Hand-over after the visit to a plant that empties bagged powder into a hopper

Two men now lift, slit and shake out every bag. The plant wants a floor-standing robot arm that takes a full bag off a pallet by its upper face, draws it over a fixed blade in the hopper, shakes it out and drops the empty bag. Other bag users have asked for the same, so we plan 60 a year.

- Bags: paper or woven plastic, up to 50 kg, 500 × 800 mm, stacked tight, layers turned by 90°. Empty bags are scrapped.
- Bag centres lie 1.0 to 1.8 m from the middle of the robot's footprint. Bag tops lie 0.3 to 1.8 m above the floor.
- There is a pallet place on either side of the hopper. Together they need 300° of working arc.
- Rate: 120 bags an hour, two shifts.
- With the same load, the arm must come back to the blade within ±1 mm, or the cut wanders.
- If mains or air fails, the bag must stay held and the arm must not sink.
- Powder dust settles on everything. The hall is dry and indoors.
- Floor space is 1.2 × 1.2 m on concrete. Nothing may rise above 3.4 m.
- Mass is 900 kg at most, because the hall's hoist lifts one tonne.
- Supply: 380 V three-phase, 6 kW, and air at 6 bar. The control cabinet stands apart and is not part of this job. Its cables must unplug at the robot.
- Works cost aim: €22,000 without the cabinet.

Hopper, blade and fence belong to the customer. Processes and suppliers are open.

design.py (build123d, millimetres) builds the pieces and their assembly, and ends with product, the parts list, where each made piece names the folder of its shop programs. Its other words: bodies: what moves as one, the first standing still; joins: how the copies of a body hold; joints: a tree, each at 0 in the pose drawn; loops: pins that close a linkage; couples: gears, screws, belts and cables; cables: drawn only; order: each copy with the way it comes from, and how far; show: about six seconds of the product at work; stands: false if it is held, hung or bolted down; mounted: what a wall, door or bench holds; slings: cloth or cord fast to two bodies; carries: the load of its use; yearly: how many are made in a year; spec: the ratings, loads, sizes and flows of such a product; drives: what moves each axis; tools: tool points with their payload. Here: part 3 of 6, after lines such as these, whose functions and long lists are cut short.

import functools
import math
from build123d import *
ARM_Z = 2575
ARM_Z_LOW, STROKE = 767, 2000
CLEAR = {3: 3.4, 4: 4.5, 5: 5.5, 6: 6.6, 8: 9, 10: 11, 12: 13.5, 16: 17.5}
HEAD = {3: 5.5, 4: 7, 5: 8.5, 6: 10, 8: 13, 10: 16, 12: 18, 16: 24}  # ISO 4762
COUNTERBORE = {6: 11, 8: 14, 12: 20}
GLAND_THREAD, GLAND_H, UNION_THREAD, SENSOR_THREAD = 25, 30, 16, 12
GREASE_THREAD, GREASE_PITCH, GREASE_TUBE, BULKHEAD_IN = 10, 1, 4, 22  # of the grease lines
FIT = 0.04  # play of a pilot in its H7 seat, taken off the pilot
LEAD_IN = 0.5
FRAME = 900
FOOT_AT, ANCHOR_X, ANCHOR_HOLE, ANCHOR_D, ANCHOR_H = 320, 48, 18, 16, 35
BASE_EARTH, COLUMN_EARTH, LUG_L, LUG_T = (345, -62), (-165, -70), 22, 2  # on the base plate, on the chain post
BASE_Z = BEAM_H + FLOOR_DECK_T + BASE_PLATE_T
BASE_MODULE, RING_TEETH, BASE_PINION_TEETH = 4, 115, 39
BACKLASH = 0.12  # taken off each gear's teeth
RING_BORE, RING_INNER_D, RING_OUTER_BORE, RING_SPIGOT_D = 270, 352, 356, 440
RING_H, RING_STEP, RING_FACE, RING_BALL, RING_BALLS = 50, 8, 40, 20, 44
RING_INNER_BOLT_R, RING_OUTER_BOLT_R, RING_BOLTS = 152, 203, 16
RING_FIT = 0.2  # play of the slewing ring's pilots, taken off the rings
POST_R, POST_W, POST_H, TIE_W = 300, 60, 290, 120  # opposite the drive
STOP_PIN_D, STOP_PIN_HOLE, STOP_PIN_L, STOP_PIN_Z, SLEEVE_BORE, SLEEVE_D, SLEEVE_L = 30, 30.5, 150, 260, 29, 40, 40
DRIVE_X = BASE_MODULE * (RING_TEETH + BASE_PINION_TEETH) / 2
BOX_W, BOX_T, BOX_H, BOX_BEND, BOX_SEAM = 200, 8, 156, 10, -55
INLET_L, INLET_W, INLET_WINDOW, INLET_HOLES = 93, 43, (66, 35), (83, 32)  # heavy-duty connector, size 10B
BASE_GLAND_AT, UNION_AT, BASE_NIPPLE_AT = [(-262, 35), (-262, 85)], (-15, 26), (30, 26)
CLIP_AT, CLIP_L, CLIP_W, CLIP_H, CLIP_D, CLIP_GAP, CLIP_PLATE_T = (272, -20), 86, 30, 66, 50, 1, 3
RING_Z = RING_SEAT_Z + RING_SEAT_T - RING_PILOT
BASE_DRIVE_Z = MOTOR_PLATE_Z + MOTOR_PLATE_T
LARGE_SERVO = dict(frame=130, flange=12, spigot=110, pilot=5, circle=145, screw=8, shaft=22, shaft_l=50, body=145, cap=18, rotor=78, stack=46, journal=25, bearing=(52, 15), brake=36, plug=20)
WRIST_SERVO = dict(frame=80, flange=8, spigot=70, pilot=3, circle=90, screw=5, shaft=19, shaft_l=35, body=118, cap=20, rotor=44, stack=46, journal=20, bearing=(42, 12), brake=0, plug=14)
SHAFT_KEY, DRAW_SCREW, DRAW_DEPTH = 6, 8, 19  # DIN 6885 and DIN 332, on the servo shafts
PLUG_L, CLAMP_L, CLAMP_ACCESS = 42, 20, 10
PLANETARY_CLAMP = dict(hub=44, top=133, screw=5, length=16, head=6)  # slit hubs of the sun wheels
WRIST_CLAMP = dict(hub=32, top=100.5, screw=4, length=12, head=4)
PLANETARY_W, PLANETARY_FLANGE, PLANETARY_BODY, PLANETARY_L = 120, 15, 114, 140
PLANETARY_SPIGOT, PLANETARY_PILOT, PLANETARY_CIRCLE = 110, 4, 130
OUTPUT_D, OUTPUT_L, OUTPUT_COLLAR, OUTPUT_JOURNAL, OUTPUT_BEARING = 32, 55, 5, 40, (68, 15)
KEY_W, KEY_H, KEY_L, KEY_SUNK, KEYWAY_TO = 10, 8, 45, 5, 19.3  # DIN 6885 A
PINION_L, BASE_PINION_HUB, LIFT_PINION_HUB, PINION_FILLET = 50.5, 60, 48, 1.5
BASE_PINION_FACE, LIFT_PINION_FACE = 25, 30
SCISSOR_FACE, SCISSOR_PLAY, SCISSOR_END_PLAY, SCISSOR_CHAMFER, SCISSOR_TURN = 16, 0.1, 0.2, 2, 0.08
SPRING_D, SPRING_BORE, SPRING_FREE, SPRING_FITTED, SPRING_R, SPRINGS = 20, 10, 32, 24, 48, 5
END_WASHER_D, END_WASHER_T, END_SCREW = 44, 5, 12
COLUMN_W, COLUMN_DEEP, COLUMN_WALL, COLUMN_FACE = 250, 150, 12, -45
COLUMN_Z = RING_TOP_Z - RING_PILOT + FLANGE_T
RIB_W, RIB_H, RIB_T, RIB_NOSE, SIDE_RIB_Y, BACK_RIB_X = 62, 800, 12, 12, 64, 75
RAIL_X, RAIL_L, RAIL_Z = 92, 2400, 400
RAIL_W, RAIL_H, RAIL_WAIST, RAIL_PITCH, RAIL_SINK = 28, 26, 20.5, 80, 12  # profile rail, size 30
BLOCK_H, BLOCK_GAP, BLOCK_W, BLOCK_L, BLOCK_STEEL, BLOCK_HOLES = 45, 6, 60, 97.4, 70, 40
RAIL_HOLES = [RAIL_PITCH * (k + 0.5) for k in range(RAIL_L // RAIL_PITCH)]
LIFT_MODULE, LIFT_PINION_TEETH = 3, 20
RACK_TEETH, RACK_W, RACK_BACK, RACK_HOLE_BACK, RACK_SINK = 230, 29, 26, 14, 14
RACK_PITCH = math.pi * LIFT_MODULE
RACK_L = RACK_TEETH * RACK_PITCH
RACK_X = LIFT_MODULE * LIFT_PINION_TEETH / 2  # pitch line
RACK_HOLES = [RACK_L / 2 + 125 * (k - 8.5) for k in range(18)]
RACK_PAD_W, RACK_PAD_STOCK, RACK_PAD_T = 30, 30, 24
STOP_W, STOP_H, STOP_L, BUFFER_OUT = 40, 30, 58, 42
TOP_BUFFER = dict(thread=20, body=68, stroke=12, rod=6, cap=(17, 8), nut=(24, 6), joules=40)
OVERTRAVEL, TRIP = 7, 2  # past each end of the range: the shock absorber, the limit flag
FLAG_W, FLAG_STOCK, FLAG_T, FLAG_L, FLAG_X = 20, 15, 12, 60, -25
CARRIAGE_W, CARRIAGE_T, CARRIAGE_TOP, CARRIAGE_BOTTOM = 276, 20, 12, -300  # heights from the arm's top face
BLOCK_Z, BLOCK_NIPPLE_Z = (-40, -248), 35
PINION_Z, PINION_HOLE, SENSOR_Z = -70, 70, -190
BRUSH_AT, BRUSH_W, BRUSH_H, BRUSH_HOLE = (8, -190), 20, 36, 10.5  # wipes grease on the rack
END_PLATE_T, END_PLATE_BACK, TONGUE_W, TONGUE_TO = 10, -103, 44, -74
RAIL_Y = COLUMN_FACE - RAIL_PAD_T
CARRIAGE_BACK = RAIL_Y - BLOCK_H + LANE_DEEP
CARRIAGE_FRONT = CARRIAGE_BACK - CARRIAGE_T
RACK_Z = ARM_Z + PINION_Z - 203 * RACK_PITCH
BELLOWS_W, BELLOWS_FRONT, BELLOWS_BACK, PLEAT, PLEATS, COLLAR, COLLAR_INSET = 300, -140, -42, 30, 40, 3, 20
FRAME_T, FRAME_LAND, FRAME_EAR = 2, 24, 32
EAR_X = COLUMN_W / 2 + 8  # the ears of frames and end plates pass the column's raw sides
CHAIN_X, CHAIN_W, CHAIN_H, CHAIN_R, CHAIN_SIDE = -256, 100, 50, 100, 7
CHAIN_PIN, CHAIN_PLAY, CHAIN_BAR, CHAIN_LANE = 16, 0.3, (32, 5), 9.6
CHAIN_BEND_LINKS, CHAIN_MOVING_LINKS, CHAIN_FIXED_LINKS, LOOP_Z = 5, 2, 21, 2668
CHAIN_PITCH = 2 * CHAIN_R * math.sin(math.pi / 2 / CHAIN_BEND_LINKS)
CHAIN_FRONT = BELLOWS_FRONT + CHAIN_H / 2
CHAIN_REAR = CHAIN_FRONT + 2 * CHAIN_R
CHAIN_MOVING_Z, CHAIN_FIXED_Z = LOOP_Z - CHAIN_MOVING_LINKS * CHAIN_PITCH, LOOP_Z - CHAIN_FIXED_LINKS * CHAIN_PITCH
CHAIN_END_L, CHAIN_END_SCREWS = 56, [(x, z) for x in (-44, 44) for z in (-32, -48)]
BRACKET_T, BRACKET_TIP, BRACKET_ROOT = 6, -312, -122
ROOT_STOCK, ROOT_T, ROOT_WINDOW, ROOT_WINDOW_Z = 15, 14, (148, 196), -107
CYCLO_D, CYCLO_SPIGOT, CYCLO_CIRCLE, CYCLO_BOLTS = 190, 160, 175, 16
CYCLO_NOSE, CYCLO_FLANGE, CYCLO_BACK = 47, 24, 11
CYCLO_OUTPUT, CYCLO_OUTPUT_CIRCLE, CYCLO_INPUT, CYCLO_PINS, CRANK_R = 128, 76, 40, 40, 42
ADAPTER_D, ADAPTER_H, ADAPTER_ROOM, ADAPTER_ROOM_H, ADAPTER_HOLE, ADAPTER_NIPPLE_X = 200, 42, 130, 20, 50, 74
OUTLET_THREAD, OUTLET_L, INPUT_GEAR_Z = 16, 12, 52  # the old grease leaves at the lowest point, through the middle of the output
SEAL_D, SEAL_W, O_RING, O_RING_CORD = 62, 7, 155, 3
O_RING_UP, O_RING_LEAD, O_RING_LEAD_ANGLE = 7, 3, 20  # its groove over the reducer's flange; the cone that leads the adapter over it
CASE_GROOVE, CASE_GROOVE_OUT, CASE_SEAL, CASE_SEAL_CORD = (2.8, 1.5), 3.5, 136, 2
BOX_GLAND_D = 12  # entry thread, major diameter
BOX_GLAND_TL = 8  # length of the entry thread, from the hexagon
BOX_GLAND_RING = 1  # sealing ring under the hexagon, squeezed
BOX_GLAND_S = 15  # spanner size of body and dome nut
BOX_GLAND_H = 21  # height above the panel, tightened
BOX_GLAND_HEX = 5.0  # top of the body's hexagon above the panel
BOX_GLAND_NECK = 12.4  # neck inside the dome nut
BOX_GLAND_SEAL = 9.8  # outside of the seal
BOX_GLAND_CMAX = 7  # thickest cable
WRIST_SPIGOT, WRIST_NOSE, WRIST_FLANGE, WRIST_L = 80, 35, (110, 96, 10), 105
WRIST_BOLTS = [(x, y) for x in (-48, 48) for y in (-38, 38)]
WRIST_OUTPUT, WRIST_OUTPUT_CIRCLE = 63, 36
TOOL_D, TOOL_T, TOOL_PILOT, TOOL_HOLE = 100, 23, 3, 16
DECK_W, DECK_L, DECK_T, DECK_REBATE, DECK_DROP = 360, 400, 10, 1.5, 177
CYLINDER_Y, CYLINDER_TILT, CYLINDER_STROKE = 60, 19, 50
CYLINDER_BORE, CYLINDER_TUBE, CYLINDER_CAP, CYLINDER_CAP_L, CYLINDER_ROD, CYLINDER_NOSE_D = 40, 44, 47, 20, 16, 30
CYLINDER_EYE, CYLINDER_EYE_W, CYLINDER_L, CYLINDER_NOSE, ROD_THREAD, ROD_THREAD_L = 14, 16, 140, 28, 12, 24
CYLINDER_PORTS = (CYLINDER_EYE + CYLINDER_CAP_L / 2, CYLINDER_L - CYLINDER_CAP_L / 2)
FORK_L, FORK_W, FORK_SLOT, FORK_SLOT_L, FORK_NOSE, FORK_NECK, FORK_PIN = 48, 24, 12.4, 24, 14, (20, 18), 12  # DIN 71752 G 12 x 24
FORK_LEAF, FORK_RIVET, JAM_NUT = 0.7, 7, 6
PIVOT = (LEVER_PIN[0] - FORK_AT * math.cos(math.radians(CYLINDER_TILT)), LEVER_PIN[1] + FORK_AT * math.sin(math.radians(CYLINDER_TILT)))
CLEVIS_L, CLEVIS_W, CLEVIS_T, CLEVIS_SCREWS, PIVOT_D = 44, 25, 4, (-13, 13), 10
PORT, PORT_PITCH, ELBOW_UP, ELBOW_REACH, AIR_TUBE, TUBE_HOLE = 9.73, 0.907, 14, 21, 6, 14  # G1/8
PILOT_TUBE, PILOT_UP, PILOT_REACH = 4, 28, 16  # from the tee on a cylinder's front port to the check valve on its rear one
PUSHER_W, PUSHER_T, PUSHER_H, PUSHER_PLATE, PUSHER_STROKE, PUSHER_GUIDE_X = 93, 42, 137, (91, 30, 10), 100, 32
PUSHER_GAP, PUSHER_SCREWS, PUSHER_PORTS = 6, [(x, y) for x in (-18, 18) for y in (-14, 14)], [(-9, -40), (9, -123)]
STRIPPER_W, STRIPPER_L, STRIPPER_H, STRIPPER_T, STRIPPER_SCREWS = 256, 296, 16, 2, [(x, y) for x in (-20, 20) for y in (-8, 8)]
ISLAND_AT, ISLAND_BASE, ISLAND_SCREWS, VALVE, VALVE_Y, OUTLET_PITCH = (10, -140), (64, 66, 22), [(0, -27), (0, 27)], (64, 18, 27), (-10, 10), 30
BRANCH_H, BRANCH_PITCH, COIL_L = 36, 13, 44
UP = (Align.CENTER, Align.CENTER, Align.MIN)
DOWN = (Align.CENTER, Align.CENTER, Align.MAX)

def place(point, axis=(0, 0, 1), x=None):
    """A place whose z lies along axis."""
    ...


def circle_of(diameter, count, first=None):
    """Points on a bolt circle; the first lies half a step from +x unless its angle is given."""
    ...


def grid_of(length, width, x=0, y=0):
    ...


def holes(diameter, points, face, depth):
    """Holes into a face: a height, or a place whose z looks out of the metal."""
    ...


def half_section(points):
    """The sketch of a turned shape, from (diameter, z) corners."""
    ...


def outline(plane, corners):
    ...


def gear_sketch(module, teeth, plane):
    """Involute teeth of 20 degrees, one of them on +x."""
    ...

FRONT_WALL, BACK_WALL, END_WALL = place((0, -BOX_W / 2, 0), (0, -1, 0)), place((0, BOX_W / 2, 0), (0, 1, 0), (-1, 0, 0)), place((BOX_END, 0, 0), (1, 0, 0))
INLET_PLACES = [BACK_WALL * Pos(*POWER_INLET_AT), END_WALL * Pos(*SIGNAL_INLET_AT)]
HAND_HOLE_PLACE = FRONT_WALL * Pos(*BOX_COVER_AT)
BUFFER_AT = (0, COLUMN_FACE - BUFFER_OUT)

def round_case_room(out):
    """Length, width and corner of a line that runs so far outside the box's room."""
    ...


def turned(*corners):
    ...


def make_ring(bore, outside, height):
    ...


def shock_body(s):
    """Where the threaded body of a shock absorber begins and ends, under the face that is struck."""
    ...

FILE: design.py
def make_fitting(thread, thread_l, flats, height, bore):
    """A hexagon over a thread and a round body with a bore: glands, unions, the conduit's fitting."""
    with BuildPart() as fitting:
        revolve(half_section([(bore, -thread_l), (thread, -thread_l), (thread, 0), (0.94 * flats, 0), (0.94 * flats, 0.85 * height), (0.78 * flats, height), (bore, height)]), Axis.Z)
        with BuildSketch():
            RegularPolygon(flats / 2, 6, major_radius=False)
            Circle(thread / 2, mode=Mode.SUBTRACT)
        extrude(amount=height / 4)
    return fitting.part


def make_grease_nipple():
    """DIN 71412 A, M6."""
    with BuildPart() as nipple:
        revolve(half_section([(2.5, -5.5), (4.8, -5.5), (6, -4.9), (6, 3), (4.9, 4.4), (4.9, 5.8), (6.5, 6.8), (6.5, 7.9), (3.2, 10.5), (0, 10.5), (0, 3), (2.5, 3)]), Axis.Z)
        with BuildSketch():
            RegularPolygon(3.5, 6, major_radius=False, rotation=30)
            Circle(3, mode=Mode.SUBTRACT)
        extrude(amount=3)
    return nipple.part


def make_angled_nipple():
    """DIN 71412 C, M6; its head points to +x."""
    with BuildPart() as nipple:
        with BuildSketch():
            RegularPolygon(4.5, 6, major_radius=False, rotation=30)
        extrude(amount=12.5)
        Cylinder(3, 5.5, align=DOWN)
        add(place((1.5, 0, 8), (1, 0, 0)) * turned((0, 0), (6, 0), (6, 3), (4.9, 4.4), (4.9, 5.8), (6.5, 6.8), (6.5, 7.9), (3.2, 10.5), (0, 10.5)))
        holes(2.5, [(0, 0)], 8, 13.5)
    return nipple.part


def make_bulkhead_nipple():
    """The nipple stands outside the wall; the grease tube goes into its shank."""
    with BuildPart() as nipple:
        revolve(half_section([(GREASE_TUBE + 0.2, -BULKHEAD_IN), (GREASE_THREAD - 1, -BULKHEAD_IN), (GREASE_THREAD, 0.5 - BULKHEAD_IN), (GREASE_THREAD, 0), (6, 0), (6, 8), (4.9, 9.4), (4.9, 10.8), (6.5, 11.8), (6.5, 12.9), (3.2, 15.5), (0, 15.5), (0, 0),
                              (GREASE_TUBE + 0.2, -BULKHEAD_IN / 2)]), Axis.Z)
        with BuildSketch():
            RegularPolygon(7, 6, major_radius=False)
        extrude(amount=5)
    return nipple.part

BRUSH_STUD, BRUSH_REACH = CARRIAGE_T + 9, RACK_X - LIFT_MODULE - BRUSH_AT[0] - 0.1


def make_rack_brush():
    """Hangs behind z = 0 on a hollow stud, into which the grease tube goes; its bristles sweep the tips of the teeth."""
    with BuildPart() as brush:
        Box(BRUSH_W, BRUSH_W, BRUSH_H, align=DOWN)
        with Locations((0, 0, -BRUSH_H)):
            Box(BRUSH_REACH, BRUSH_W - 6, RACK_W - 2, align=(Align.MIN, Align.CENTER, Align.MIN))
        Cylinder(GREASE_THREAD / 2, BRUSH_STUD, align=UP)
        holes(GREASE_TUBE + 0.2, [(0, 0)], BRUSH_STUD, BRUSH_STUD + BRUSH_H / 2)
    return brush.part


def make_lid_seal():
    """An O-ring, as it lies in the terminal box's groove."""
    with BuildSketch() as groove:
        RectangleRounded(*round_case_room(CASE_GROOVE_OUT))
    path = groove.wire()
    with BuildPart() as seal:
        with BuildSketch(Plane(origin=path @ 0, z_dir=path % 0)):
            Circle(CASE_SEAL_CORD / 2)
        sweep(path=path)
    return seal.part


def box_gland_helper(s, z, h):
    with BuildPart() as hexagon:
        with Locations((0, 0, z)):
            Cylinder(0.578 * s, h, align=(Align.CENTER, Align.CENTER, Align.MIN))
        chamfer(hexagon.faces().sort_by(Axis.Z)[-1].edges(), 0.05 * s)
        with BuildSketch(Plane.XY.offset(z)):
            RegularPolygon(s / 2, 6, major_radius=False)
        extrude(amount=h, mode=Mode.INTERSECT)
    return hexagon.part


def make_box_gland_body():
    r, top, end = BOX_GLAND_D / 2, 0.66 * BOX_GLAND_H, BOX_GLAND_RING - BOX_GLAND_TL
    with BuildPart() as body:
        add(box_gland_helper(BOX_GLAND_S, BOX_GLAND_RING, BOX_GLAND_HEX - BOX_GLAND_RING))
        with BuildSketch(Plane.XZ):  # entry thread below, neck for the dome nut above
            Polygon((0, end), (r - 0.7, end), (r, end + 0.7), (r, BOX_GLAND_RING + 0.5), (BOX_GLAND_NECK / 2, BOX_GLAND_RING + 0.5), (BOX_GLAND_NECK / 2, top), (0, top), align=None)
        revolve(axis=Axis.Z)
        with BuildSketch(Plane.XZ):  # cable bore, and the pocket of the seal
            Polygon((0, -BOX_GLAND_TL - 1), (BOX_GLAND_CMAX / 2 + 0.4, -BOX_GLAND_TL - 1), (BOX_GLAND_CMAX / 2 + 0.4, BOX_GLAND_HEX), (BOX_GLAND_SEAL / 2, BOX_GLAND_HEX), (BOX_GLAND_SEAL / 2, top + 1), (0, top + 1), align=None)
        revolve(axis=Axis.Z, mode=Mode.SUBTRACT)
    return body.part


def make_box_gland_seal():
    with BuildPart() as seal:
        with BuildSketch(Plane.XZ):
            Polygon((BOX_GLAND_CMAX / 2, BOX_GLAND_HEX), (BOX_GLAND_SEAL / 2 - 0.05, BOX_GLAND_HEX), (BOX_GLAND_SEAL / 2 - 0.05, 0.7 * BOX_GLAND_H), (BOX_GLAND_CMAX / 2 + 0.6, 0.93 * BOX_GLAND_H), (BOX_GLAND_CMAX / 2, 0.93 * BOX_GLAND_H), align=None)
        revolve(axis=Axis.Z)
        with BuildSketch():  # the sealing ring under the hexagon
            Circle(BOX_GLAND_S / 2)
            Circle(BOX_GLAND_D / 2 + 0.1, mode=Mode.SUBTRACT)
        extrude(amount=BOX_GLAND_RING)
    return seal.part


def make_box_gland_dome_nut():
    low, mouth = BOX_GLAND_HEX + 1, BOX_GLAND_CMAX / 2 + 0.7
    with BuildPart() as nut:
        add(box_gland_helper(BOX_GLAND_S, low, 0.64 * BOX_GLAND_H - low))
        with BuildSketch(Plane.XZ):  # the rounded dome
            with BuildLine():
                Polyline((0, low), (0.48 * BOX_GLAND_S, low), (0.48 * BOX_GLAND_S, 0.7 * BOX_GLAND_H))
                RadiusArc((0.48 * BOX_GLAND_S, 0.7 * BOX_GLAND_H), (mouth + 0.5, BOX_GLAND_H), -0.42 * BOX_GLAND_S)
                Polyline((mouth + 0.5, BOX_GLAND_H), (0, BOX_GLAND_H), (0, low))
            make_face()
        revolve(axis=Axis.Z)
        with BuildSketch(Plane.XZ):  # thread, then the cone that squeezes the seal
            Polygon((0, low - 1), (BOX_GLAND_NECK / 2 + 0.05, low - 1), (BOX_GLAND_NECK / 2 + 0.05, 0.67 * BOX_GLAND_H), (BOX_GLAND_SEAL / 2, 0.7 * BOX_GLAND_H + 0.1), (mouth, 0.93 * BOX_GLAND_H), (mouth, BOX_GLAND_H + 1), (0, BOX_GLAND_H + 1), align=None)
        revolve(axis=Axis.Z, mode=Mode.SUBTRACT)
    return nut.part


def make_inlet():
    """Panel housing with its insert and two locking levers; the cable from the cabinet plugs in here."""
    with BuildPart() as inlet:
        with BuildSketch():
            RectangleRounded(INLET_L, INLET_W, 4)
        extrude(amount=4)
        with BuildSketch():
            RectangleRounded(INLET_WINDOW[0] + 7, INLET_W - 2, 4)
        extrude(amount=28)
        Box(INLET_WINDOW[0] - 4, INLET_WINDOW[1] - 4, 3 * BOX_T, align=DOWN)
        with Locations((0, 0, 28)):
            Box(INLET_WINDOW[0], INLET_WINDOW[1], 12, align=DOWN, mode=Mode.SUBTRACT)
        holes(3, [(x, y) for x in range(-24, 25, 8) for y in (-8, 0, 8)], 16, 6)
        holes(CLEAR[4], grid_of(*INLET_HOLES), 4, 4)
        with BuildSketch(Plane.XY.offset(12)):  # the levers, thrown open
            RectangleRounded(INLET_L + 19, INLET_W + 10, 4)
            Rectangle(INLET_L + 7, INLET_W + 4, mode=Mode.SUBTRACT)
            Rectangle(24, 2 * INLET_W, mode=Mode.SUBTRACT)
        extrude(amount=14)
        with Locations(*[place((x, side * INLET_WINDOW[1] / 2, 19), (0, side, 0)) for x in (-20, 20) for side in (-1, 1)]):
            Cylinder(3.5, 11, align=UP)
    return inlet.part


SENSOR_TIP = COLUMN_FACE - FLAG_T - 2 - CARRIAGE_FRONT


def make_limit_sensor():
    with BuildPart() as sensor:
        revolve(half_section([(0, -SENSOR_TIP), (SENSOR_THREAD, -SENSOR_TIP), (SENSOR_THREAD, 8), (8, 12), (0, 12)]), Axis.Z)
        with BuildSketch():
            RegularPolygon(8.5, 6, major_radius=False)
        extrude(amount=4)
    return sensor.part


# ================================================================ bought: servo motors (flange face on z = 0, shaft down, plugs at +y)
def servo_room(s):
    """Bore of the housing, and where it begins and ends."""
    return s["frame"] - 16, s["bearing"][1] + 4, s["body"] - s["bearing"][1] - 6


def make_servo_housing(s):
    (bore, low, high), (bearing, width), notch = servo_room(s), s["bearing"], HEAD[s["screw"]] / 2 + 1.5
    with BuildPart() as housing:
        with BuildSketch():
            RectangleRounded(s["frame"], s["frame"], s["frame"] / 12)
        extrude(amount=s["body"])
        with BuildSketch(Plane.XY.offset(s["flange"])):
            with PolarLocations(s["circle"] / 2 + (s["frame"] / 4 - notch) * math.sqrt(2), 4, 45, rotate=False):
                RectangleRounded(s["frame"] / 2, s["frame"] / 2, notch)
        extrude(amount=s["body"], mode=Mode.SUBTRACT)
        with BuildSketch(Plane.XY.offset(low + 6), Plane.XY.offset(high + 2)):  # seams of the end shields
            Rectangle(2 * s["frame"], 2 * s["frame"])
            Rectangle(s["frame"] - 2, s["frame"] - 2, mode=Mode.SUBTRACT)
        extrude(amount=1, mode=Mode.SUBTRACT)
        Cylinder((s["spigot"] - FIT) / 2, s["pilot"], align=DOWN)
        top, cap = s["body"] + s["cap"], 0.75 * s["frame"]
        with BuildSketch(Plane.XY.offset(s["body"])):
            RectangleRounded(cap, cap, cap / 5)
        extrude(amount=s["cap"])
        chamfer(housing.edges().group_by(Axis.Z)[-1], 3)
        lip = s["journal"] + 1
        revolve(half_section([(0, -s["pilot"]), (lip, -s["pilot"]), (lip, 2), (bearing, 2), (bearing, low), (bore, low), (bore, high), (bearing, high), (bearing, high + 2 + width), (lip, high + 2 + width), (lip, s["body"] - 2), (cap - 10, s["body"] - 2), (cap - 10, top - 4), (0, top - 4)]), Axis.Z, mode=Mode.SUBTRACT)
        holes(CLEAR[s["screw"]], circle_of(s["circle"], 4), s["flange"], s["flange"])
    return housing.part


def servo_stack(s):
    bore, low, high = servo_room(s)
    middle = (low + high - s["brake"]) / 2
    return middle - s["stack"] / 2, middle + s["stack"] / 2


def make_servo_stator(s):
    (a, b), bore, gap, winding = servo_stack(s), servo_room(s)[0], s["rotor"] + 1.6, 10
    return turned((gap, a), (gap + 6, a), (gap + 6, a - winding), (bore - 6, a - winding), (bore - 6, a), (bore, a), (bore, b), (bore - 6, b), (bore - 6, b + winding), (gap + 6, b + winding), (gap + 6, b), (gap, b))


def make_servo_rotor(s):
    (a, b), end = servo_stack(s), s["body"] - 4
    with BuildPart() as rotor:
        revolve(half_section([(0, -s["shaft_l"]), (s["shaft"], -s["shaft_l"]), (s["shaft"], -s["pilot"]), (s["journal"], -s["pilot"]), (s["journal"], a), (s["rotor"], a), (s["rotor"], b), (s["journal"], b), (s["journal"], end), (9, end), (9, end + 12), (0, end + 12)]), Axis.Z)
        with Locations((0, 0, 2 - s["shaft_l"])):
            Box(s["shaft"] / 2 + 2.5, SHAFT_KEY - FIT, s["shaft_l"] - 14, align=(Align.MIN, Align.CENTER, Align.MIN))
        if s["shaft"] > 21:
            holes(DRAW_SCREW, [(0, 0)], place((0, 0, -s["shaft_l"]), (0, 0, -1)), DRAW_DEPTH)
    return rotor.part


def make_servo_encoder(s):
    """Hollow-shaft body with its circuit board on top."""
    z, d = s["body"] - 2, s["frame"] / 2
    return turned((9.2, z), (d - 8, z), (d - 8, z + 11), (d, z + 11), (d, z + 12.6), (0, z + 12.6), (0, z + 11), (9.2, z + 11))


def make_servo_brake(s):
    """Coil body, sprung armature, friction disc and end plate."""
    (bore, low, high), hole = servo_room(s), s["journal"] + 1
    coil, armature, disc, end = (high - s["brake"] + z for z in (14, 8, 3, 0))
    return turned((hole, high), (bore - 6, high), (bore - 6, coil), (bore - 16, coil), (bore - 16, coil - 1), (bore - 6, coil - 1), (bore - 6, armature), (bore - 24, armature), (bore - 24, disc), (bore - 6, disc), (bore - 6, end), (hole, end))


def servo_plug(s, side, angled):
    """Where the power lead (side -1) or the encoder lead (side 1) leaves its plug."""
    x, y, z = side * 0.9 * s["plug"], s["frame"] / 2, s["body"] - 40
    return place((x, y + s["plug"] / 2 + 2, z - PLUG_L), (0, 0, -1)) if angled else place((x, y + PLUG_L, z), (0, 1, 0))


def make_servo_plugs(s, angled):
    d = s["plug"]
    with BuildPart() as plugs:
        with Locations((0, s["frame"] / 2, s["body"] - 40)):
            Box(3 * d + 2, d + 4 if angled else 5, d + 4, align=(Align.CENTER, Align.MIN, Align.CENTER))
        with Locations(servo_plug(s, -1, angled), servo_plug(s, 1, angled)):
            Cylinder(0.4 * d, PLUG_L, align=DOWN)
            with Locations((0, 0, -12)):
                Cylinder(d / 2, 14, align=DOWN)  # coupling nuts
    return plugs.part


def input_sleeve(s, outside, low, high, depth):
    """A reducer's input: takes the servo's keyed shaft from above."""
    with BuildPart() as sleeve:
        with Locations((0, 0, low)):
            Cylinder(outside / 2, high - low, align=UP)
        holes(s["shaft"], [(0, 0)], high, depth)
        with Locations((0, 0, high)):
            Box(s["shaft"] / 2 + 2.8, SHAFT_KEY, depth, align=(Align.MIN, Align.CENTER, Align.MAX), mode=Mode.SUBTRACT)
    return sleeve.part


def clamp_screw_at(s, clamp):
    """Where the head of the screw bears that closes a sun wheel's hub."""
    return place((-(s["shaft"] + clamp["hub"]) / 4, -clamp["head"], clamp["top"] - CLAMP_L / 2), (0, -1, 0))


def make_sun_wheel(s, clamp, low, sun_d, sun_end):
    at, size = clamp_screw_at(s, clamp), clamp["screw"]
    with BuildPart() as sun:
        add(input_sleeve(s, clamp["hub"], low, clamp["top"], s["shaft_l"] - 4))
        with Locations((0, 0, low)):
            Cylinder(sun_d / 2, low - sun_end, align=DOWN)
        with Locations((0, 0, clamp["top"])):
            Box(clamp["hub"], 1.5, CLAMP_L, align=(Align.MAX, Align.CENTER, Align.MAX), mode=Mode.SUBTRACT)
        holes(HEAD[size] + 0.5, [(0, 0)], at * Pos(0, 0, clamp["hub"]), clamp["hub"])
        holes(CLEAR[size], [(0, 0)], at, clamp["head"])
        holes(size, [(0, 0)], at, clamp["hub"])
    return sun.part


def planet_stages(pin_circle, planet, levels):
    """Planets of each stage, their teeth undrawn, and the pins that run through them."""
    for low, high in levels:
        with Locations(*[(x, y, low) for x, y in circle_of(pin_circle, 3)]):
            Cylinder(planet / 2, high - low, align=UP)
    with Locations(*[(x, y, levels[0][0] - 3) for x, y in circle_of(pin_circle, 3)]):
        Cylinder(planet / 6, levels[-1][1] - levels[0][0] + 3, align=UP)


# ================================================================ bought: planetary reducer 120 of base and lift (flange face on z = 0, output down)
def make_planetary_case(s):
    top = PLANETARY_L
    with BuildPart() as case:
        for width, corner, low, high in ((PLANETARY_W, 8, 0, 36), (PLANETARY_BODY, 22, 36, top - 30), (max(s["frame"], PLANETARY_BODY), 11, top - 30, top)):
            with BuildSketch(Plane.XY.offset(low)):
                RectangleRounded(width, width, corner)
            extrude(amount=high - low)
        Cylinder((PLANETARY_SPIGOT - FIT) / 2, PLANETARY_PILOT, align=DOWN)
        revolve(half_section([(0, -PLANETARY_PILOT), (OUTPUT_JOURNAL + 1, -PLANETARY_PILOT), (OUTPUT_JOURNAL + 1, 2), (OUTPUT_BEARING[0], 2), (OUTPUT_BEARING[0], 36), (96, 36), (96, 86), (52, 86), (52, top - 6), (s["spigot"], top - 6), (s["spigot"], top), (0, top)]), Axis.Z, mode=Mode.SUBTRACT)
        holes(8, circle_of(PLANETARY_CIRCLE, 4), PLANETARY_FLANGE + 1, PLANETARY_FLANGE + 1)
        holes(8, circle_of(s["circle"], 4), top, 18)
        for turn in (0, 180):
            holes(CLAMP_ACCESS, [(0, 0)], Rot(0, 0, turn) * clamp_screw_at(s, PLANETARY_CLAMP) * Pos(0, 0, s["frame"]), s["frame"])
    return case.part


OUTPUT_BEARING_Z = (2, 21)
KEY_AT = place((OUTPUT_D / 2 - KEY_SUNK, 0, -(OUTPUT_L + OUTPUT_COLLAR) / 2), (1, 0, 0), (0, 0, 1))


def make_planetary_output():
    with BuildPart() as output:
        revolve(half_section([(0, -OUTPUT_L), (OUTPUT_D - 1, -OUTPUT_L), (OUTPUT_D - FIT / 2, LEAD_IN - OUTPUT_L), (OUTPUT_D - FIT / 2, -OUTPUT_COLLAR), (OUTPUT_JOURNAL, -OUTPUT_COLLAR), (OUTPUT_JOURNAL, 37), (84, 37), (84, 44), (0, 44)]), Axis.Z)
        planet_stages(57, 37, ((45, 65), (68, 84)))
        with BuildSketch(Plane(KEY_AT)):
            SlotOverall(KEY_L, KEY_W)
        extrude(amount=KEY_H, mode=Mode.SUBTRACT)
        holes(END_SCREW, [(0, 0)], place((0, 0, -OUTPUT_L), (0, 0, -1)), 28)
    return output.part


def make_planetary_input(s):
    return make_sun_wheel(s, PLANETARY_CLAMP, 86.5, 18, 46)


# ================================================================ bought: cycloidal reducer of the elbow (output face on z = 0)
CYCLO_TOP = CYCLO_NOSE + CYCLO_FLANGE
CYCLO_BEARING, CYCLO_BEARING_Z, CYCLO_DISC_Z, CYCLO_DISC_T = (120, 148, 15), (13, 56), (28.5, 42.5), 13
O_RING_Z = CYCLO_TOP + O_RING_UP


def make_cycloid_case():
    spigot, top, groove = CYCLO_SPIGOT - FIT, CYCLO_TOP + CYCLO_BACK, 0.65 * O_RING_CORD
    with BuildPart() as case:
        revolve(half_section([(148, 5), (spigot - 2, 5), (spigot, 6), (spigot, CYCLO_NOSE), (CYCLO_D, CYCLO_NOSE), (CYCLO_D, CYCLO_TOP), (spigot, CYCLO_TOP), (spigot, O_RING_Z - groove), (O_RING, O_RING_Z - groove), (O_RING, O_RING_Z + groove), (spigot, O_RING_Z + groove), (spigot, top), (140, top), (140, 71), (148, 71), (148, 56), (140, 56), (140, 28), (148, 28)]), Axis.Z)
        with Locations(*[(x, y, 28) for x, y in circle_of(141, CYCLO_PINS)]):
            Cylinder(2.5, 28, align=UP)
        holes(CLEAR[8], circle_of(CYCLO_CIRCLE, CYCLO_BOLTS), CYCLO_TOP, CYCLO_FLANGE)
    return case.part


def make_cycloid_carrier():
    with BuildPart() as carrier:
        revolve(half_section([(0, 0), (CYCLO_OUTPUT - 1, 0), (CYCLO_OUTPUT - FIT, LEAD_IN), (CYCLO_OUTPUT - FIT, 13), (120, 13), (120, 28), (0, 28)]), Axis.Z)
        with Locations(*[(x, y, 28) for x, y in circle_of(92, 3)]):
            Cylinder(12, 28, align=UP)
        revolve(half_section([(CYCLO_INPUT + 2, 56), (120, 56), (120, 73), (CYCLO_INPUT + 2, 73)]), Axis.Z)
        holes(20, circle_of(2 * CRANK_R, 3, 0), 73, 49)
        holes(12, circle_of(CYCLO_OUTPUT_CIRCLE, 6), 22, 22)
        holes(OUTLET_THREAD, [(0, 0)], 28, 28)
    return carrier.part


def make_cycloid_disc():
    lobes = CYCLO_PINS - 1
    with BuildPart() as disc:
        with BuildSketch():
            with BuildLine():
                crests, roots = circle_of(135.4, lobes, 0), circle_of(130.4, lobes)
                for k in range(lobes):
                    ThreePointArc(roots[k - 1], crests[k], roots[k])
            make_face()
        extrude(amount=CYCLO_DISC_T)
        holes(CYCLO_INPUT + 4, [(0, 0)], CYCLO_DISC_T, CYCLO_DISC_T)
        holes(32, circle_of(2 * CRANK_R, 3, 0), CYCLO_DISC_T, CYCLO_DISC_T)
        holes(28, circle_of(92, 3), CYCLO_DISC_T, CYCLO_DISC_T)
    return disc.part


def make_cycloid_crank():
    return turned((0, 24), (20, 24), (20, 28.5), (32, 28.5), (32, 55.5), (20, 55.5), (20, 74), (42, 74), (42, 81), (0, 81))


def make_cycloid_seal():
    return turned((148.4, 5), (148.4, 11), (144, 11), (144, 7), (134, 7), (132, 11), (CYCLO_OUTPUT - 0.6, 10), (131, 5))


def make_cycloid_input():
    """Its floor is drawn against the end of the servo's shaft by a screw."""
    face = CYCLO_TOP + ADAPTER_H
    top, floor = face - 6.5, face - LARGE_SERVO["shaft_l"]
    with BuildPart() as gear:
        add(input_sleeve(LARGE_SERVO, CYCLO_INPUT, INPUT_GEAR_Z, top, top - floor))
        holes(CLEAR[DRAW_SCREW], [(0, 0)], floor, floor - INPUT_GEAR_Z)
    return gear.part


# ================================================================ bought: flange-output planetary reducer of the wrist (output face on z = 0)
WRIST_BEARING, WRIST_BEARING_Z = (50, 72, 12), (9, 22)


def make_wrist_case():
    s = WRIST_SERVO
    with BuildPart() as case:
        with Locations((0, 0, TOOL_PILOT + 2)):
            Cylinder((WRIST_SPIGOT - FIT) / 2, WRIST_L - TOOL_PILOT - 2, align=UP)
        for length, width, low, height in ((*WRIST_FLANGE[:2], WRIST_NOSE, WRIST_FLANGE[2]), (s["frame"] + 1, s["frame"] + 1, WRIST_L - 18, 18)):
            with BuildSketch(Plane.XY.offset(low)):
                RectangleRounded(length, width, 7)
            extrude(amount=height)
        revolve(half_section([(0, 0), (WRIST_OUTPUT + 1, 0), (WRIST_OUTPUT + 1, 9), (72, 9), (72, 34), (68, 34), (68, 66), (38, 66), (38, WRIST_L - 4), (s["spigot"], WRIST_L - 4), (s["spigot"], WRIST_L), (0, WRIST_L)]), Axis.Z, mode=Mode.SUBTRACT)
        holes(CLEAR[6], WRIST_BOLTS, WRIST_NOSE + WRIST_FLANGE[2], WRIST_FLANGE[2])
        holes(5, circle_of(s["circle"], 4), WRIST_L, 14)
        for turn in (90, 270):
            holes(CLAMP_ACCESS - 2, [(0, 0)], Rot(0, 0, turn) * clamp_screw_at(s, WRIST_CLAMP) * Pos(0, 0, s["frame"]), s["frame"])
    return case.part


def make_wrist_output():
    with BuildPart() as output:
        revolve(half_section([(0, 0), (WRIST_OUTPUT - 1, 0), (WRIST_OUTPUT - FIT, LEAD_IN), (WRIST_OUTPUT - FIT, 8), (50, 8), (50, 35), (60, 35), (60, 40), (0, 40)]), Axis.Z)
        planet_stages(40, 26, ((41, 53), (55, 65)))
        holes(6, circle_of(WRIST_OUTPUT_CIRCLE, 6), 15, 15)
    return output.part


def make_wrist_input():
    return make_sun_wheel(WRIST_SERVO, WRIST_CLAMP, 66.5, 12, 42)


# ================================================================ bought: slewing ring (underside of the inner ring on z = 0)
RACE_R, RACE_Z = (RING_INNER_D + RING_OUTER_BORE) / 4, (RING_H + RING_STEP) / 2
RACE_PORT, RACE_PORT_DEEP, RACE_FITTING_H = place((RING_BORE / 2 + 0.2, 0, RACE_Z), (-1, 0, 0)), 8, 16


def raceway():
    with Locations((0, 0, RACE_Z)):
        Torus(RACE_R, RING_BALL / 2 + FIT, mode=Mode.SUBTRACT)


def make_slewing_inner_ring():
    with BuildPart() as ring:
        revolve(half_section([(RING_BORE, 0), (RING_INNER_D - 1, 0), (RING_INNER_D - RING_FIT, LEAD_IN), (RING_INNER_D - RING_FIT, RING_H), (RING_BORE, RING_H)]), Axis.Z)
        raceway()
        holes(CLEAR[12], circle_of(2 * RING_INNER_BOLT_R, RING_BOLTS), RING_H, RING_H)
        holes(COUNTERBORE[12], circle_of(2 * RING_INNER_BOLT_R, RING_BOLTS), RING_H, 13)
        holes(14, [(0, 0)], RACE_PORT * Pos(0, 0, 1), 1)
        holes(6, [(0, 0)], RACE_PORT, RACE_PORT_DEEP)
        holes(3, [(0, 0)], RACE_PORT, RACE_R - RING_BORE / 2)
    return ring.part


def make_slewing_gear_ring():
    with BuildPart() as ring:
        extrude(gear_sketch(BASE_MODULE, RING_TEETH, Plane.XY.offset(RING_STEP)), RING_FACE, dir=(0, 0, 1))
        with Locations((0, 0, RING_STEP)):
            Cylinder((RING_SPIGOT_D - RING_FIT) / 2, RING_H, align=UP)
        holes(RING_OUTER_BORE, [(0, 0)], RING_H + RING_STEP, RING_H)
        raceway()
        holes(12, circle_of(2 * RING_OUTER_BOLT_R, RING_BOLTS), RING_H + RING_STEP, 26)
    return ring.part


def make_slewing_balls():
    with BuildPart() as row:
        with Locations((0, 0, RACE_Z)):
            add(make_ring(2 * RACE_R - 2, 2 * RACE_R + 2, 6).moved(Pos(0, 0, -3)))
            with PolarLocations(RACE_R, RING_BALLS):
                Sphere(RING_BALL / 2, rotation=(0, 0, 90 + 45))
    return row.part


# ================================================================ bought: guides and rack (along x, seated on z = 0)
def rail_section(play):
    w, n, h = RAIL_W / 2 + play, RAIL_WAIST / 2 + play, RAIL_H
    right = [(w, -play), (w, 0.45 * h), (n, 0.58 * h), (n, 0.68 * h), (w, 0.8 * h), (w, 0.95 * h + play), (w - 0.05 * h, h + play)]
    return outline(Plane.YZ, right + [(-y, z) for y, z in reversed(right)])


def make_guide_rail():
    with BuildPart() as rail:
        extrude(rail_section(0), RAIL_L, dir=(1, 0, 0))
        holes(CLEAR[8], [(x, 0) for x in RAIL_HOLES], RAIL_H, RAIL_H)
        holes(COUNTERBORE[8], [(x, 0) for x in RAIL_HOLES], RAIL_H, RAIL_SINK)
    return rail.part


BLOCK_PORT = place((BLOCK_L / 2, 0, BLOCK_NIPPLE_Z), (1, 0, 0))


def make_guide_block():
    with BuildPart() as block:
        with Locations((0, 0, BLOCK_GAP)):
            Box(BLOCK_STEEL, BLOCK_W, BLOCK_H - BLOCK_GAP, align=UP)
            chamfer(block.edges().filter_by(Axis.X).group_by(Axis.Z)[-1], 0.3)
            Box(BLOCK_L, BLOCK_W - 2, BLOCK_H - BLOCK_GAP - 2, align=UP)  # end caps and seals
        extrude(rail_section(0.05), BLOCK_L, both=True, mode=Mode.SUBTRACT)
        holes(8, grid_of(BLOCK_HOLES, BLOCK_HOLES), BLOCK_H, 10)
        holes(6, [(0, 0)], BLOCK_PORT, 8)
    return block.part


def make_rack():
    """The pitch line lies on y = 0 and the teeth point to +y. It slides in the play of its screws to set the lift's backlash."""
    flank, half = math.tan(math.radians(20)), RACK_PITCH / 4 - BACKLASH / 2
    tooth = [(side * (half - y * flank), y) for side, y in ((-1, -1.25 * LIFT_MODULE), (-1, LIFT_MODULE), (1, LIFT_MODULE), (1, -1.25 * LIFT_MODULE))]
    teeth = [((k + 0.5) * RACK_PITCH + x, y) for k in range(RACK_TEETH) for x, y in tooth]
    with BuildPart() as rack:
        extrude(outline(Plane.XY, [(0, -RACK_BACK), (0, tooth[0][1]), *teeth, (RACK_L, tooth[0][1]), (RACK_L, -RACK_BACK)]), RACK_W, dir=(0, 0, 1))
        holes(CLEAR[8], [(x, -RACK_HOLE_BACK) for x in RACK_HOLES], RACK_W, RACK_W)
        holes(COUNTERBORE[8], [(x, -RACK_HOLE_BACK) for x in RACK_HOLES], RACK_W, RACK_SINK + 1)
    return rack.part


# ================================================================ bought: bellows and cable chain
def bellows_plan(inset, wall, back=BELLOWS_BACK):
    x, y = BELLOWS_W / 2 - inset, BELLOWS_FRONT + inset
    return [(-x, back), (-x, y), (x, y), (x, back), (x - wall, back), (x - wall, y + wall), (wall - x, y + wall), (wall - x, back)]


def make_bellows(length, wall):
    """Coated cloth pleated over stiffeners, open at the back. wall is measured level, across the slope of the folds."""
    step = (length - 2 * COLLAR) / (2 * PLEATS)
    folds = [(COLLAR_INSET, 0), (COLLAR_INSET, COLLAR), *((PLEAT * (1 - k % 2), COLLAR + k * step) for k in range(1, 2 * PLEATS)), (COLLAR_INSET, length - COLLAR), (COLLAR_INSET, length)]
    with BuildPart() as bellows:
        add(Solid.make_loft([Wire.make_polygon([(x, y, z) for x, y in bellows_plan(inset, wall)]) for inset, z in folds], ruled=True))
    return bellows.part


def make_bellows_frame(thickness, land, hole, screws):
    with BuildPart() as frame:
        extrude(outline(Plane.XY, bellows_plan(0, FRAME_LAND, BELLOWS_BACK + FRAME_EAR)), thickness, dir=(0, 0, 1))
        with Locations((0, BELLOWS_FRONT, 0)):
            Box(BELLOWS_W, land, thickness, align=(Align.CENTER, Align.MIN, Align.MIN))
        with Locations((0, BELLOWS_BACK, 0)):
            Box(2 * EAR_X, FRAME_EAR, thickness, align=(Align.CENTER, Align.MIN, Align.MIN), mode=Mode.SUBTRACT)
        holes(hole, screws, thickness, thickness)
    return frame.part


def chain_pins():
    """From the fixed end over the loop to the moving end, in y and z."""
    middle = (CHAIN_FRONT + CHAIN_REAR) / 2
    loop = [(middle + CHAIN_R * math.cos(a), LOOP_Z + CHAIN_R * math.sin(a)) for a in (math.pi * k / CHAIN_BEND_LINKS for k in range(CHAIN_BEND_LINKS + 1))]
    return [(CHAIN_REAR, LOOP_Z - k * CHAIN_PITCH) for k in range(CHAIN_FIXED_LINKS, 0, -1)] + loop + [(CHAIN_FRONT, LOOP_Z - k * CHAIN_PITCH) for k in range(1, CHAIN_MOVING_LINKS + 1)]


def chain_plates(height, length, outer):
    """A pair of side plates that reach from a pin on z toward +x: outer ones have eyes, inner ones pins."""
    thick = (CHAIN_SIDE - CHAIN_PLAY) / 2
    with BuildPart() as plates:
        with BuildSketch(Plane.XY.offset(CHAIN_W / 2 - (thick if outer else CHAIN_SIDE))):
            Circle(height / 2)
            Rectangle(length, height, align=(Align.MIN, Align.CENTER))
            if outer:
                Circle(CHAIN_PIN / 2 + CHAIN_PLAY, mode=Mode.SUBTRACT)
        extrude(amount=thick)
        if not outer:
            with Locations((0, 0, CHAIN_W / 2)):
                Cylinder(CHAIN_PIN / 2, CHAIN_SIDE, align=DOWN)
        mirror(about=Plane.XY)
    return plates.part


def make_chain_link():
    """Open, with a cross bar inside and outside; x runs from its eyes to its pins."""
    height, reach = CHAIN_H - 2, CHAIN_PITCH - CHAIN_H / 2
    with BuildPart() as link:
        add([chain_plates(height, reach, True), Pos(CHAIN_PITCH, 0) * Rot(0, 0, 180) * chain_plates(height, reach, False)])
        with Locations((CHAIN_PITCH / 2, 0, 0)):
            with Locations((0, 0, (CHAIN_W - CHAIN_SIDE) / 2), (0, 0, (CHAIN_SIDE - CHAIN_W) / 2)):
                Box(2 * reach - CHAIN_PITCH, height, CHAIN_SIDE)
            with GridLocations(0, height - CHAIN_BAR[1], 1, 2):
                Box(*CHAIN_BAR, CHAIN_W - 2 * (CHAIN_SIDE + CHAIN_PLAY))
                Box(2 * reach - CHAIN_PITCH, CHAIN_BAR[1], CHAIN_W)
    return link.part


def make_chain_end(outer):
    """Hangs below its pin; its floor, toward -y, is screwed to a bracket."""
    with BuildPart() as end:
        add(place((0, 0, 0), (1, 0, 0), (0, 0, -1)) * chain_plates(CHAIN_H, CHAIN_END_L, outer))
        with Locations((0, -CHAIN_H / 2, -CHAIN_H / 2 - 1)):
            Box(CHAIN_W, BRACKET_T + 1, CHAIN_END_L - CHAIN_H / 2 - 1, align=(Align.CENTER, Align.MIN, Align.MAX))
        with Locations((0, -CHAIN_H / 2, -CHAIN_END_L)):  # the comb that each line is tied to
            Box(CHAIN_W - 2 * CHAIN_SIDE, CHAIN_H / 2 - 6, 4, align=(Align.CENTER, Align.MIN, Align.MIN))
            with Locations(*[(CHAIN_LANE * k, CHAIN_H / 2 - 6, 0) for k in range(-4, 5)]):
                Box(5, 4, 12, align=(Align.CENTER, Align.MAX, Align.MAX))
        holes(5, CHAIN_END_SCREWS, place((0, -CHAIN_H / 2, 0), (0, -1, 0)), BRACKET_T + 1)
    return end.part


# ================================================================ bought: pneumatics
def make_cylinder_barrel():
    """From the rear pivot along z; pivot and ports lie along x."""
    rear, front = CYLINDER_EYE + CYLINDER_CAP_L, CYLINDER_L - CYLINDER_CAP_L
    with BuildPart() as barrel:
        revolve(half_section([(0, CYLINDER_EYE), (CYLINDER_CAP, CYLINDER_EYE), (CYLINDER_CAP, rear), (CYLINDER_TUBE, rear), (CYLINDER_TUBE, front), (CYLINDER_CAP, front), (CYLINDER_CAP, CYLINDER_L), (CYLINDER_NOSE_D, CYLINDER_L), (CYLINDER_NOSE_D, CYLINDER_L + 20), (CYLINDER_ROD + 0.1, CYLINDER_L + 20), (CYLINDER_ROD + 0.1, front), (CYLINDER_BORE, front), (CYLINDER_BORE, rear), (0, rear)]), Axis.Z)
        with BuildSketch(Plane.YZ):
            Circle(12)
            Rectangle(24, CYLINDER_EYE, align=(Align.CENTER, Align.MIN))
            Circle(PIVOT_D / 2, mode=Mode.SUBTRACT)
        extrude(amount=CYLINDER_EYE_W / 2, both=True)
        ports = place((CYLINDER_CAP / 2, 0, 0), (1, 0, 0))
        holes(17, [(0, z) for z in CYLINDER_PORTS], ports, 1)
        holes(PORT, [(0, z) for z in CYLINDER_PORTS], ports, 8)
    return barrel.part


def make_cylinder_rod():
    """Drawn fully out."""
    front, shoulder = CYLINDER_L - CYLINDER_CAP_L, CYLINDER_L + CYLINDER_NOSE + CYLINDER_STROKE
    back = CYLINDER_EYE + CYLINDER_CAP_L + CYLINDER_STROKE + 0.1
    return turned((0, back), (CYLINDER_BORE - 0.1, back), (CYLINDER_BORE - 0.1, front - 0.1), (CYLINDER_ROD, front - 0.1), (CYLINDER_ROD, shoulder), (ROD_THREAD, shoulder), (ROD_THREAD, shoulder + ROD_THREAD_L), (0, shoulder + ROD_THREAD_L))


def make_cylinder_bracket():
    """About the pivot, in the gripper's directions."""
    top = -DECK_T - PIVOT[1]
    with BuildPart() as bracket:
        with BuildSketch(Plane.XZ):
            Circle(11)
            add(outline(Plane.XY, [(-11, 0), (11, 0), (CLEVIS_L / 2, top - CLEVIS_T), (CLEVIS_L / 2, top), (-CLEVIS_L / 2, top), (-CLEVIS_L / 2, top - CLEVIS_T)]))
            Circle(PIVOT_D / 2, mode=Mode.SUBTRACT)
        extrude(amount=CLEVIS_W / 2, both=True)
        with Locations((0, 0, top - CLEVIS_T)):
            Box(2 * CLEVIS_L, CYLINDER_EYE_W + 0.4, 2 * top, align=DOWN, mode=Mode.SUBTRACT)
        holes(CLEAR[6], [(x, 0) for x in CLEVIS_SCREWS], top, CLEVIS_T)
    return bracket.part


def make_rod_fork():
    """About its pin, which lies along y; the piston rod comes from -z."""
    neck, neck_l = FORK_NECK
    with BuildPart() as fork:
        with Locations((0, 0, FORK_NOSE)):
            Box(FORK_W, FORK_W, FORK_NOSE + FORK_L - neck_l, align=DOWN)
        fillet(fork.edges().filter_by(Axis.Y).group_by(Axis.Z)[-1], 9)
        with Locations((0, 0, -FORK_L)):
            Cylinder(neck / 2, neck_l, align=UP)
        with Locations((0, 0, -FORK_SLOT_L)):
            Box(FORK_W, FORK_SLOT, FORK_L, align=UP, mode=Mode.SUBTRACT)
        holes(ROD_THREAD, [(0, 0)], -FORK_SLOT_L, FORK_L - FORK_SLOT_L)
        Cylinder(FORK_PIN / 2, FORK_W, rotation=(90, 0, 0), mode=Mode.SUBTRACT)
    return fork.part

def make_fork_pin():
    """The pin of a folding spring bolt, riveted to its clip."""
    with BuildPart() as pin:
        with Locations(place((0, FORK_W / 2, 0), Y)):
            Cylinder((FORK_PIN - FIT) / 2, FORK_W + 1, align=DOWN)
            Cylinder(FORK_RIVET / 2, FORK_LEAF, align=UP)
            with Locations((0, 0, FORK_LEAF)):
                Cylinder(FORK_RIVET / 2 + 1, 1, align=UP)
    return pin.part


def make_fork_clip():
    """Its leaf runs along the fork and clips over the neck."""
    side, clip_z, neck = FORK_W / 2, 6 - FORK_L, FORK_NECK[0]
    with BuildPart() as clip:
        with Locations((0, side, 8)):
            Box(14, FORK_LEAF, FORK_L + 6, align=(Align.CENTER, Align.MIN, Align.MAX))
        holes(FORK_RIVET, [(0, 0)], place((0, side + FORK_LEAF, 0), Y), FORK_LEAF)
        with Locations((0, 0, clip_z)):
            Cylinder(neck / 2 + FORK_LEAF, 8)
            with Locations((0, 0, -4)):
                Box(8, side, FORK_LEAF, align=(Align.CENTER, Align.MIN, Align.MIN))
            Cylinder(neck / 2, 8, mode=Mode.SUBTRACT)
            Box(neck - 1, neck, 8, align=(Align.CENTER, Align.MAX, Align.CENTER), mode=Mode.SUBTRACT)
    return clip.part


REED_Z = CYLINDER_L - CYLINDER_CAP_L - 18


def make_reed_switch():
    with BuildPart() as switch:
        Cylinder(CYLINDER_TUBE / 2 + 0.6, 8)
        with Locations((0, -CYLINDER_TUBE / 2 - 3.5, 0)):
            Box(8, 8, 22)
        Cylinder(CYLINDER_TUBE / 2, 30, mode=Mode.SUBTRACT)
    return switch.part


def make_air_elbow():
    """Seats on z = 0; the tube goes in from +x."""
    with BuildPart() as elbow:
        with BuildSketch():
            RegularPolygon(6.5, 6, major_radius=False)
        extrude(amount=5)
        Cylinder(PORT / 2, 6, align=DOWN)
        Cylinder(6.2, ELBOW_UP + 6.4, align=UP)
        with Locations(place((0, 0, ELBOW_UP), (1, 0, 0))):
            Cylinder(6, ELBOW_REACH, align=UP)
        holes(AIR_TUBE + 0.2, [(0, 0)], place((ELBOW_REACH, 0, ELBOW_UP), (1, 0, 0)), ELBOW_REACH)
        holes(4.2, [(0, 0)], ELBOW_UP, ELBOW_UP + 6)
    return elbow.part


def make_air_banjo(hand):
    """An elbow with a pilot socket on top: toward -y on the check valve (hand -1), toward +y on the tee."""
    with BuildPart() as banjo:
        add(make_air_elbow())
        with Locations((0, 0, ELBOW_UP + 6.4)):
            Cylinder(6.2, PILOT_UP - ELBOW_UP, align=UP)
        with Locations(place((0, 0, PILOT_UP), (0, hand, 0))):
            Cylinder(4.5, PILOT_REACH, align=UP)
        holes(PILOT_TUBE + 0.2, [(0, 0)], place((0, hand * PILOT_REACH, PILOT_UP), (0, hand, 0)), PILOT_REACH)
        if hand > 0:
            holes(4.2, [(0, 0)], PILOT_UP, PILOT_UP)
    return banjo.part


PUSHER_FACE = -PUSHER_H - PUSHER_GAP - PUSHER_PLATE[2]


def make_pusher_body():
    """Hangs under z = 0."""
    with BuildPart() as body:
        with BuildSketch():
            RectangleRounded(PUSHER_W, PUSHER_T, 2)
            with GridLocations(16, PUSHER_T, 2, 2):  # slots for switches
                Rectangle(4, 9, mode=Mode.SUBTRACT)
        extrude(amount=-PUSHER_H)
        holes(16.1, [(-PUSHER_GUIDE_X, 0), (PUSHER_GUIDE_X, 0)], 0, PUSHER_H)
        holes(25, [(0, 0)], -8, PUSHER_STROKE + 20.2)
        holes(12.1, [(0, 0)], -8, PUSHER_H)
        holes(6, PUSHER_SCREWS, 0, 12)
        holes(PORT, [(y, -z) for y, z in PUSHER_PORTS], place((-PUSHER_W / 2, 0, 0), (-1, 0, 0)), 6.2)
    return body.part


def make_pusher_slide():
    with BuildPart() as slide:
        with Locations((0, 0, PUSHER_FACE)):
            Box(*PUSHER_PLATE, align=UP)
            Cylinder(6, -PUSHER_FACE - 10, align=UP)
            with Locations((-PUSHER_GUIDE_X, 0), (PUSHER_GUIDE_X, 0)):
                Cylinder(8, -PUSHER_FACE - 3, align=UP)
        with Locations((0, 0, -8.1)):
            Cylinder(12.45, 20, align=DOWN)
        holes(5, STRIPPER_SCREWS, PUSHER_FACE + PUSHER_PLATE[2], PUSHER_PLATE[2])
    return slide.part


VALVE_TOP = ISLAND_BASE[2] + VALVE[2]
BRANCH_MOUTHS = [(x * OUTLET_PITCH / 2 + k * BRANCH_PITCH / 2, VALVE_Y[0], VALVE_TOP + BRANCH_H) for x in (-1, 1) for k in (-1, 1)]
PUSHER_MOUTHS = [(x * OUTLET_PITCH / 2, VALVE_Y[1], VALVE_TOP + BRANCH_H / 2) for x in (-1, 1)]
SUPPLY_MOUTH = (20, ISLAND_BASE[1] / 2 + 18, ISLAND_BASE[2] / 2)
ISLAND_SOCKETS = [(VALVE[0] / 2 + 30, 0, VALVE_TOP + 14), *((VALVE[0] / 2 + 12, y, VALVE_TOP + 8) for y in VALVE_Y)]


def make_island_valves():
    with BuildPart() as valves:
        Box(*ISLAND_BASE, align=UP)
        with Locations(*[(0, y, ISLAND_BASE[2]) for y in VALVE_Y]):
            Box(*VALVE, align=UP)
        with Locations(*[place((-ISLAND_BASE[0] / 2, y, ISLAND_BASE[2] / 2), (-1, 0, 0)) for y in (-16, 16)]):
            Cone(7, 5, 16, align=UP)  # silencers
        holes(CLEAR[4], ISLAND_SCREWS, ISLAND_BASE[2], ISLAND_BASE[2])
    return valves.part


def make_island_coils():
    with BuildPart() as coils:
        with Locations((VALVE[0] / 2, 0, 0)):
            Box(COIL_L, 2 * VALVE[1] + 8, VALVE_TOP, align=(Align.MIN, Align.CENTER, Align.MIN))
        chamfer(coils.edges().group_by(Axis.X)[-1], 3)
        for (x, y, z), d in zip(ISLAND_SOCKETS, (14, 9, 9)):
            with Locations((x, y, z)):
                Cylinder(d / 2, 15, align=DOWN)
    return coils.part


def make_air_branch():
    """Y-piece: feeds both hook cylinders from one port."""
    with BuildPart() as branch:
        Cylinder(6, BRANCH_H / 2, align=UP)
        with Locations((-BRANCH_PITCH / 2, 0, BRANCH_H), (BRANCH_PITCH / 2, 0, BRANCH_H)):
            Cylinder(BRANCH_PITCH / 2 + 0.3, BRANCH_H / 2 + 2, align=DOWN)
            Cylinder(AIR_TUBE / 2 + 0.1, 14, align=DOWN, mode=Mode.SUBTRACT)
    return branch.part


def make_air_socket(tube):
    """Straight push-in fitting."""
    return turned((0, 0), (tube + 6, 0), (tube + 6, BRANCH_H / 2), (tube + 0.2, BRANCH_H / 2), (tube + 0.2, 4), (0, 4))


# ================================================================ where things are
X, Y, Z = (1, 0, 0), (0, 1, 0), (0, 0, 1)
NX, NY, NZ = (-1, 0, 0), (0, -1, 0), (0, 0, -1)
FLIP = Rot(180, 0, 0)
QUARTERS = [Rot(0, 0, 90 * k) for k in range(4)]

PEDESTAL = Pos(0, 0, BASE_Z)
FEET = [q * Pos(FRAME / 2, y) for q in QUARTERS for y in (-FOOT_AT, FOOT_AT)]
ANCHORS = [foot * Pos(ANCHOR_X, 0) for foot in FEET]
INLETS, BOX_LID = [PEDESTAL * inlet for inlet in INLET_PLACES], PEDESTAL * HAND_HOLE_PLACE
BASE_GLANDS = [PEDESTAL * BACK_WALL * Pos(*at) for at in BASE_GLAND_AT]
UNION, BASE_NIPPLE = (PEDESTAL * END_WALL * Pos(*at) for at in (UNION_AT, BASE_NIPPLE_AT))
CLIP = PEDESTAL * Pos(*CLIP_AT, CLIP_H / 2)
POST = PEDESTAL * Pos(-POST_R - POST_W / 2, 0)
STOP_PIN = POST * Pos(-POST_W / 2, 0, STOP_PIN_Z)
RING = Pos(0, 0, RING_Z)
BASE_REDUCER = Pos(DRIVE_X, 0, BASE_DRIVE_Z)
BASE_MOTOR = BASE_REDUCER * Pos(0, 0, PLANETARY_L)
PINION = Pos(0, 0, -OUTPUT_COLLAR - PINION_L)  # on a planetary reducer
BASE_OUTPUT, SCISSOR = BASE_REDUCER * Rot(0, 0, SCISSOR_TURN), BASE_REDUCER * PINION * Rot(0, 0, -SCISSOR_TURN) * Pos(0, 0, BASE_PINION_FACE)
SPRING_L = SPRING_FITTED + 2 * SPRING_R * math.radians(SCISSOR_TURN)
SCISSOR_SPRINGS = [BASE_REDUCER * PINION * Rot(0, 0, 360 * k / SPRINGS) * place((SPRING_R, -SPRING_L / 2, BASE_PINION_FACE), Y) for k in range(SPRINGS)]

RIBS = [place((side * COLUMN_W / 2, SIDE_RIB_Y - side * -RIB_T / 2, COLUMN_Z), (0, -side, 0), (side, 0, 0)) for side in (-1, 1)]
RIBS += [place((x - RIB_T / 2, COLUMN_FACE + COLUMN_DEEP, COLUMN_Z), X, Y) for x in (-BACK_RIB_X, BACK_RIB_X)]
RAIL_PADS = [place((-RAIL_X + RAIL_W / 2, COLUMN_FACE, RAIL_Z), NY, Z), place((RAIL_X - RAIL_W / 2, COLUMN_FACE, RAIL_Z + RAIL_L), NY, NZ)]
RAILS = [place((x, RAIL_Y, RAIL_Z), NY, Z) for x in (-RAIL_X, RAIL_X)]
BLOCKS = [place((x, RAIL_Y, ARM_Z + z), NY, inward) for x in (-RAIL_X, RAIL_X) for z, inward in zip(BLOCK_Z, (NZ, Z))]
BLOCK_NIPPLES = [block * BLOCK_PORT * Rot(0, 0, turn) for block, turn in zip(BLOCKS, (180, 0, 0, 180))]  # their heads point outward, between carriage and column
RACK = place((RACK_X, COLUMN_FACE - RACK_PAD_T, RACK_Z), NY, Z)
LOW_STOP = Pos(*BUFFER_AT, ARM_Z_LOW + CARRIAGE_BOTTOM - END_PLATE_T - OVERTRAVEL)
HIGH_STOP = Pos(*BUFFER_AT, ARM_Z_LOW + STROKE + CARRIAGE_TOP + END_PLATE_T + OVERTRAVEL) * FLIP
STOP_BLOCK = HIGH_STOP * Pos(0, 0, (sum(shock_body(TOP_BUFFER)) - STOP_H) / 2) * Rot(0, 0, 90) * Pos(-BUFFER_OUT, 0)
FLAGS = [place((FLAG_X, COLUMN_FACE, ARM_Z_LOW + SENSOR_Z + z), NY) for z in (-FLAG_L / 2 - TRIP, STROKE + FLAG_L / 2 + TRIP)]
CHAIN_POST = place((0, CHAIN_REAR - CHAIN_H / 2, CHAIN_FIXED_Z), NY)
LUGS = [PEDESTAL * place((*BASE_EARTH, 0), Z, Y), CHAIN_POST * place((*COLUMN_EARTH, 0), NZ, NY)]
CHAIN_ENDS = [Pos(CHAIN_X, CHAIN_REAR, CHAIN_FIXED_Z), Pos(CHAIN_X, CHAIN_FRONT, CHAIN_MOVING_Z)]
LINKS = [place((CHAIN_X, *a), X, (0, b[0] - a[0], b[1] - a[1])) for a, b in zip(chain_pins(), chain_pins()[1:])]

ARM = Pos(0, 0, ARM_Z)
CARRIAGE = place((0, CARRIAGE_BACK, ARM_Z), NY)
ARM_FLANGE = CARRIAGE * Pos(0, 0, CARRIAGE_T)
BRACKET = ARM_FLANGE * Pos(0, 0, ROOT_T)
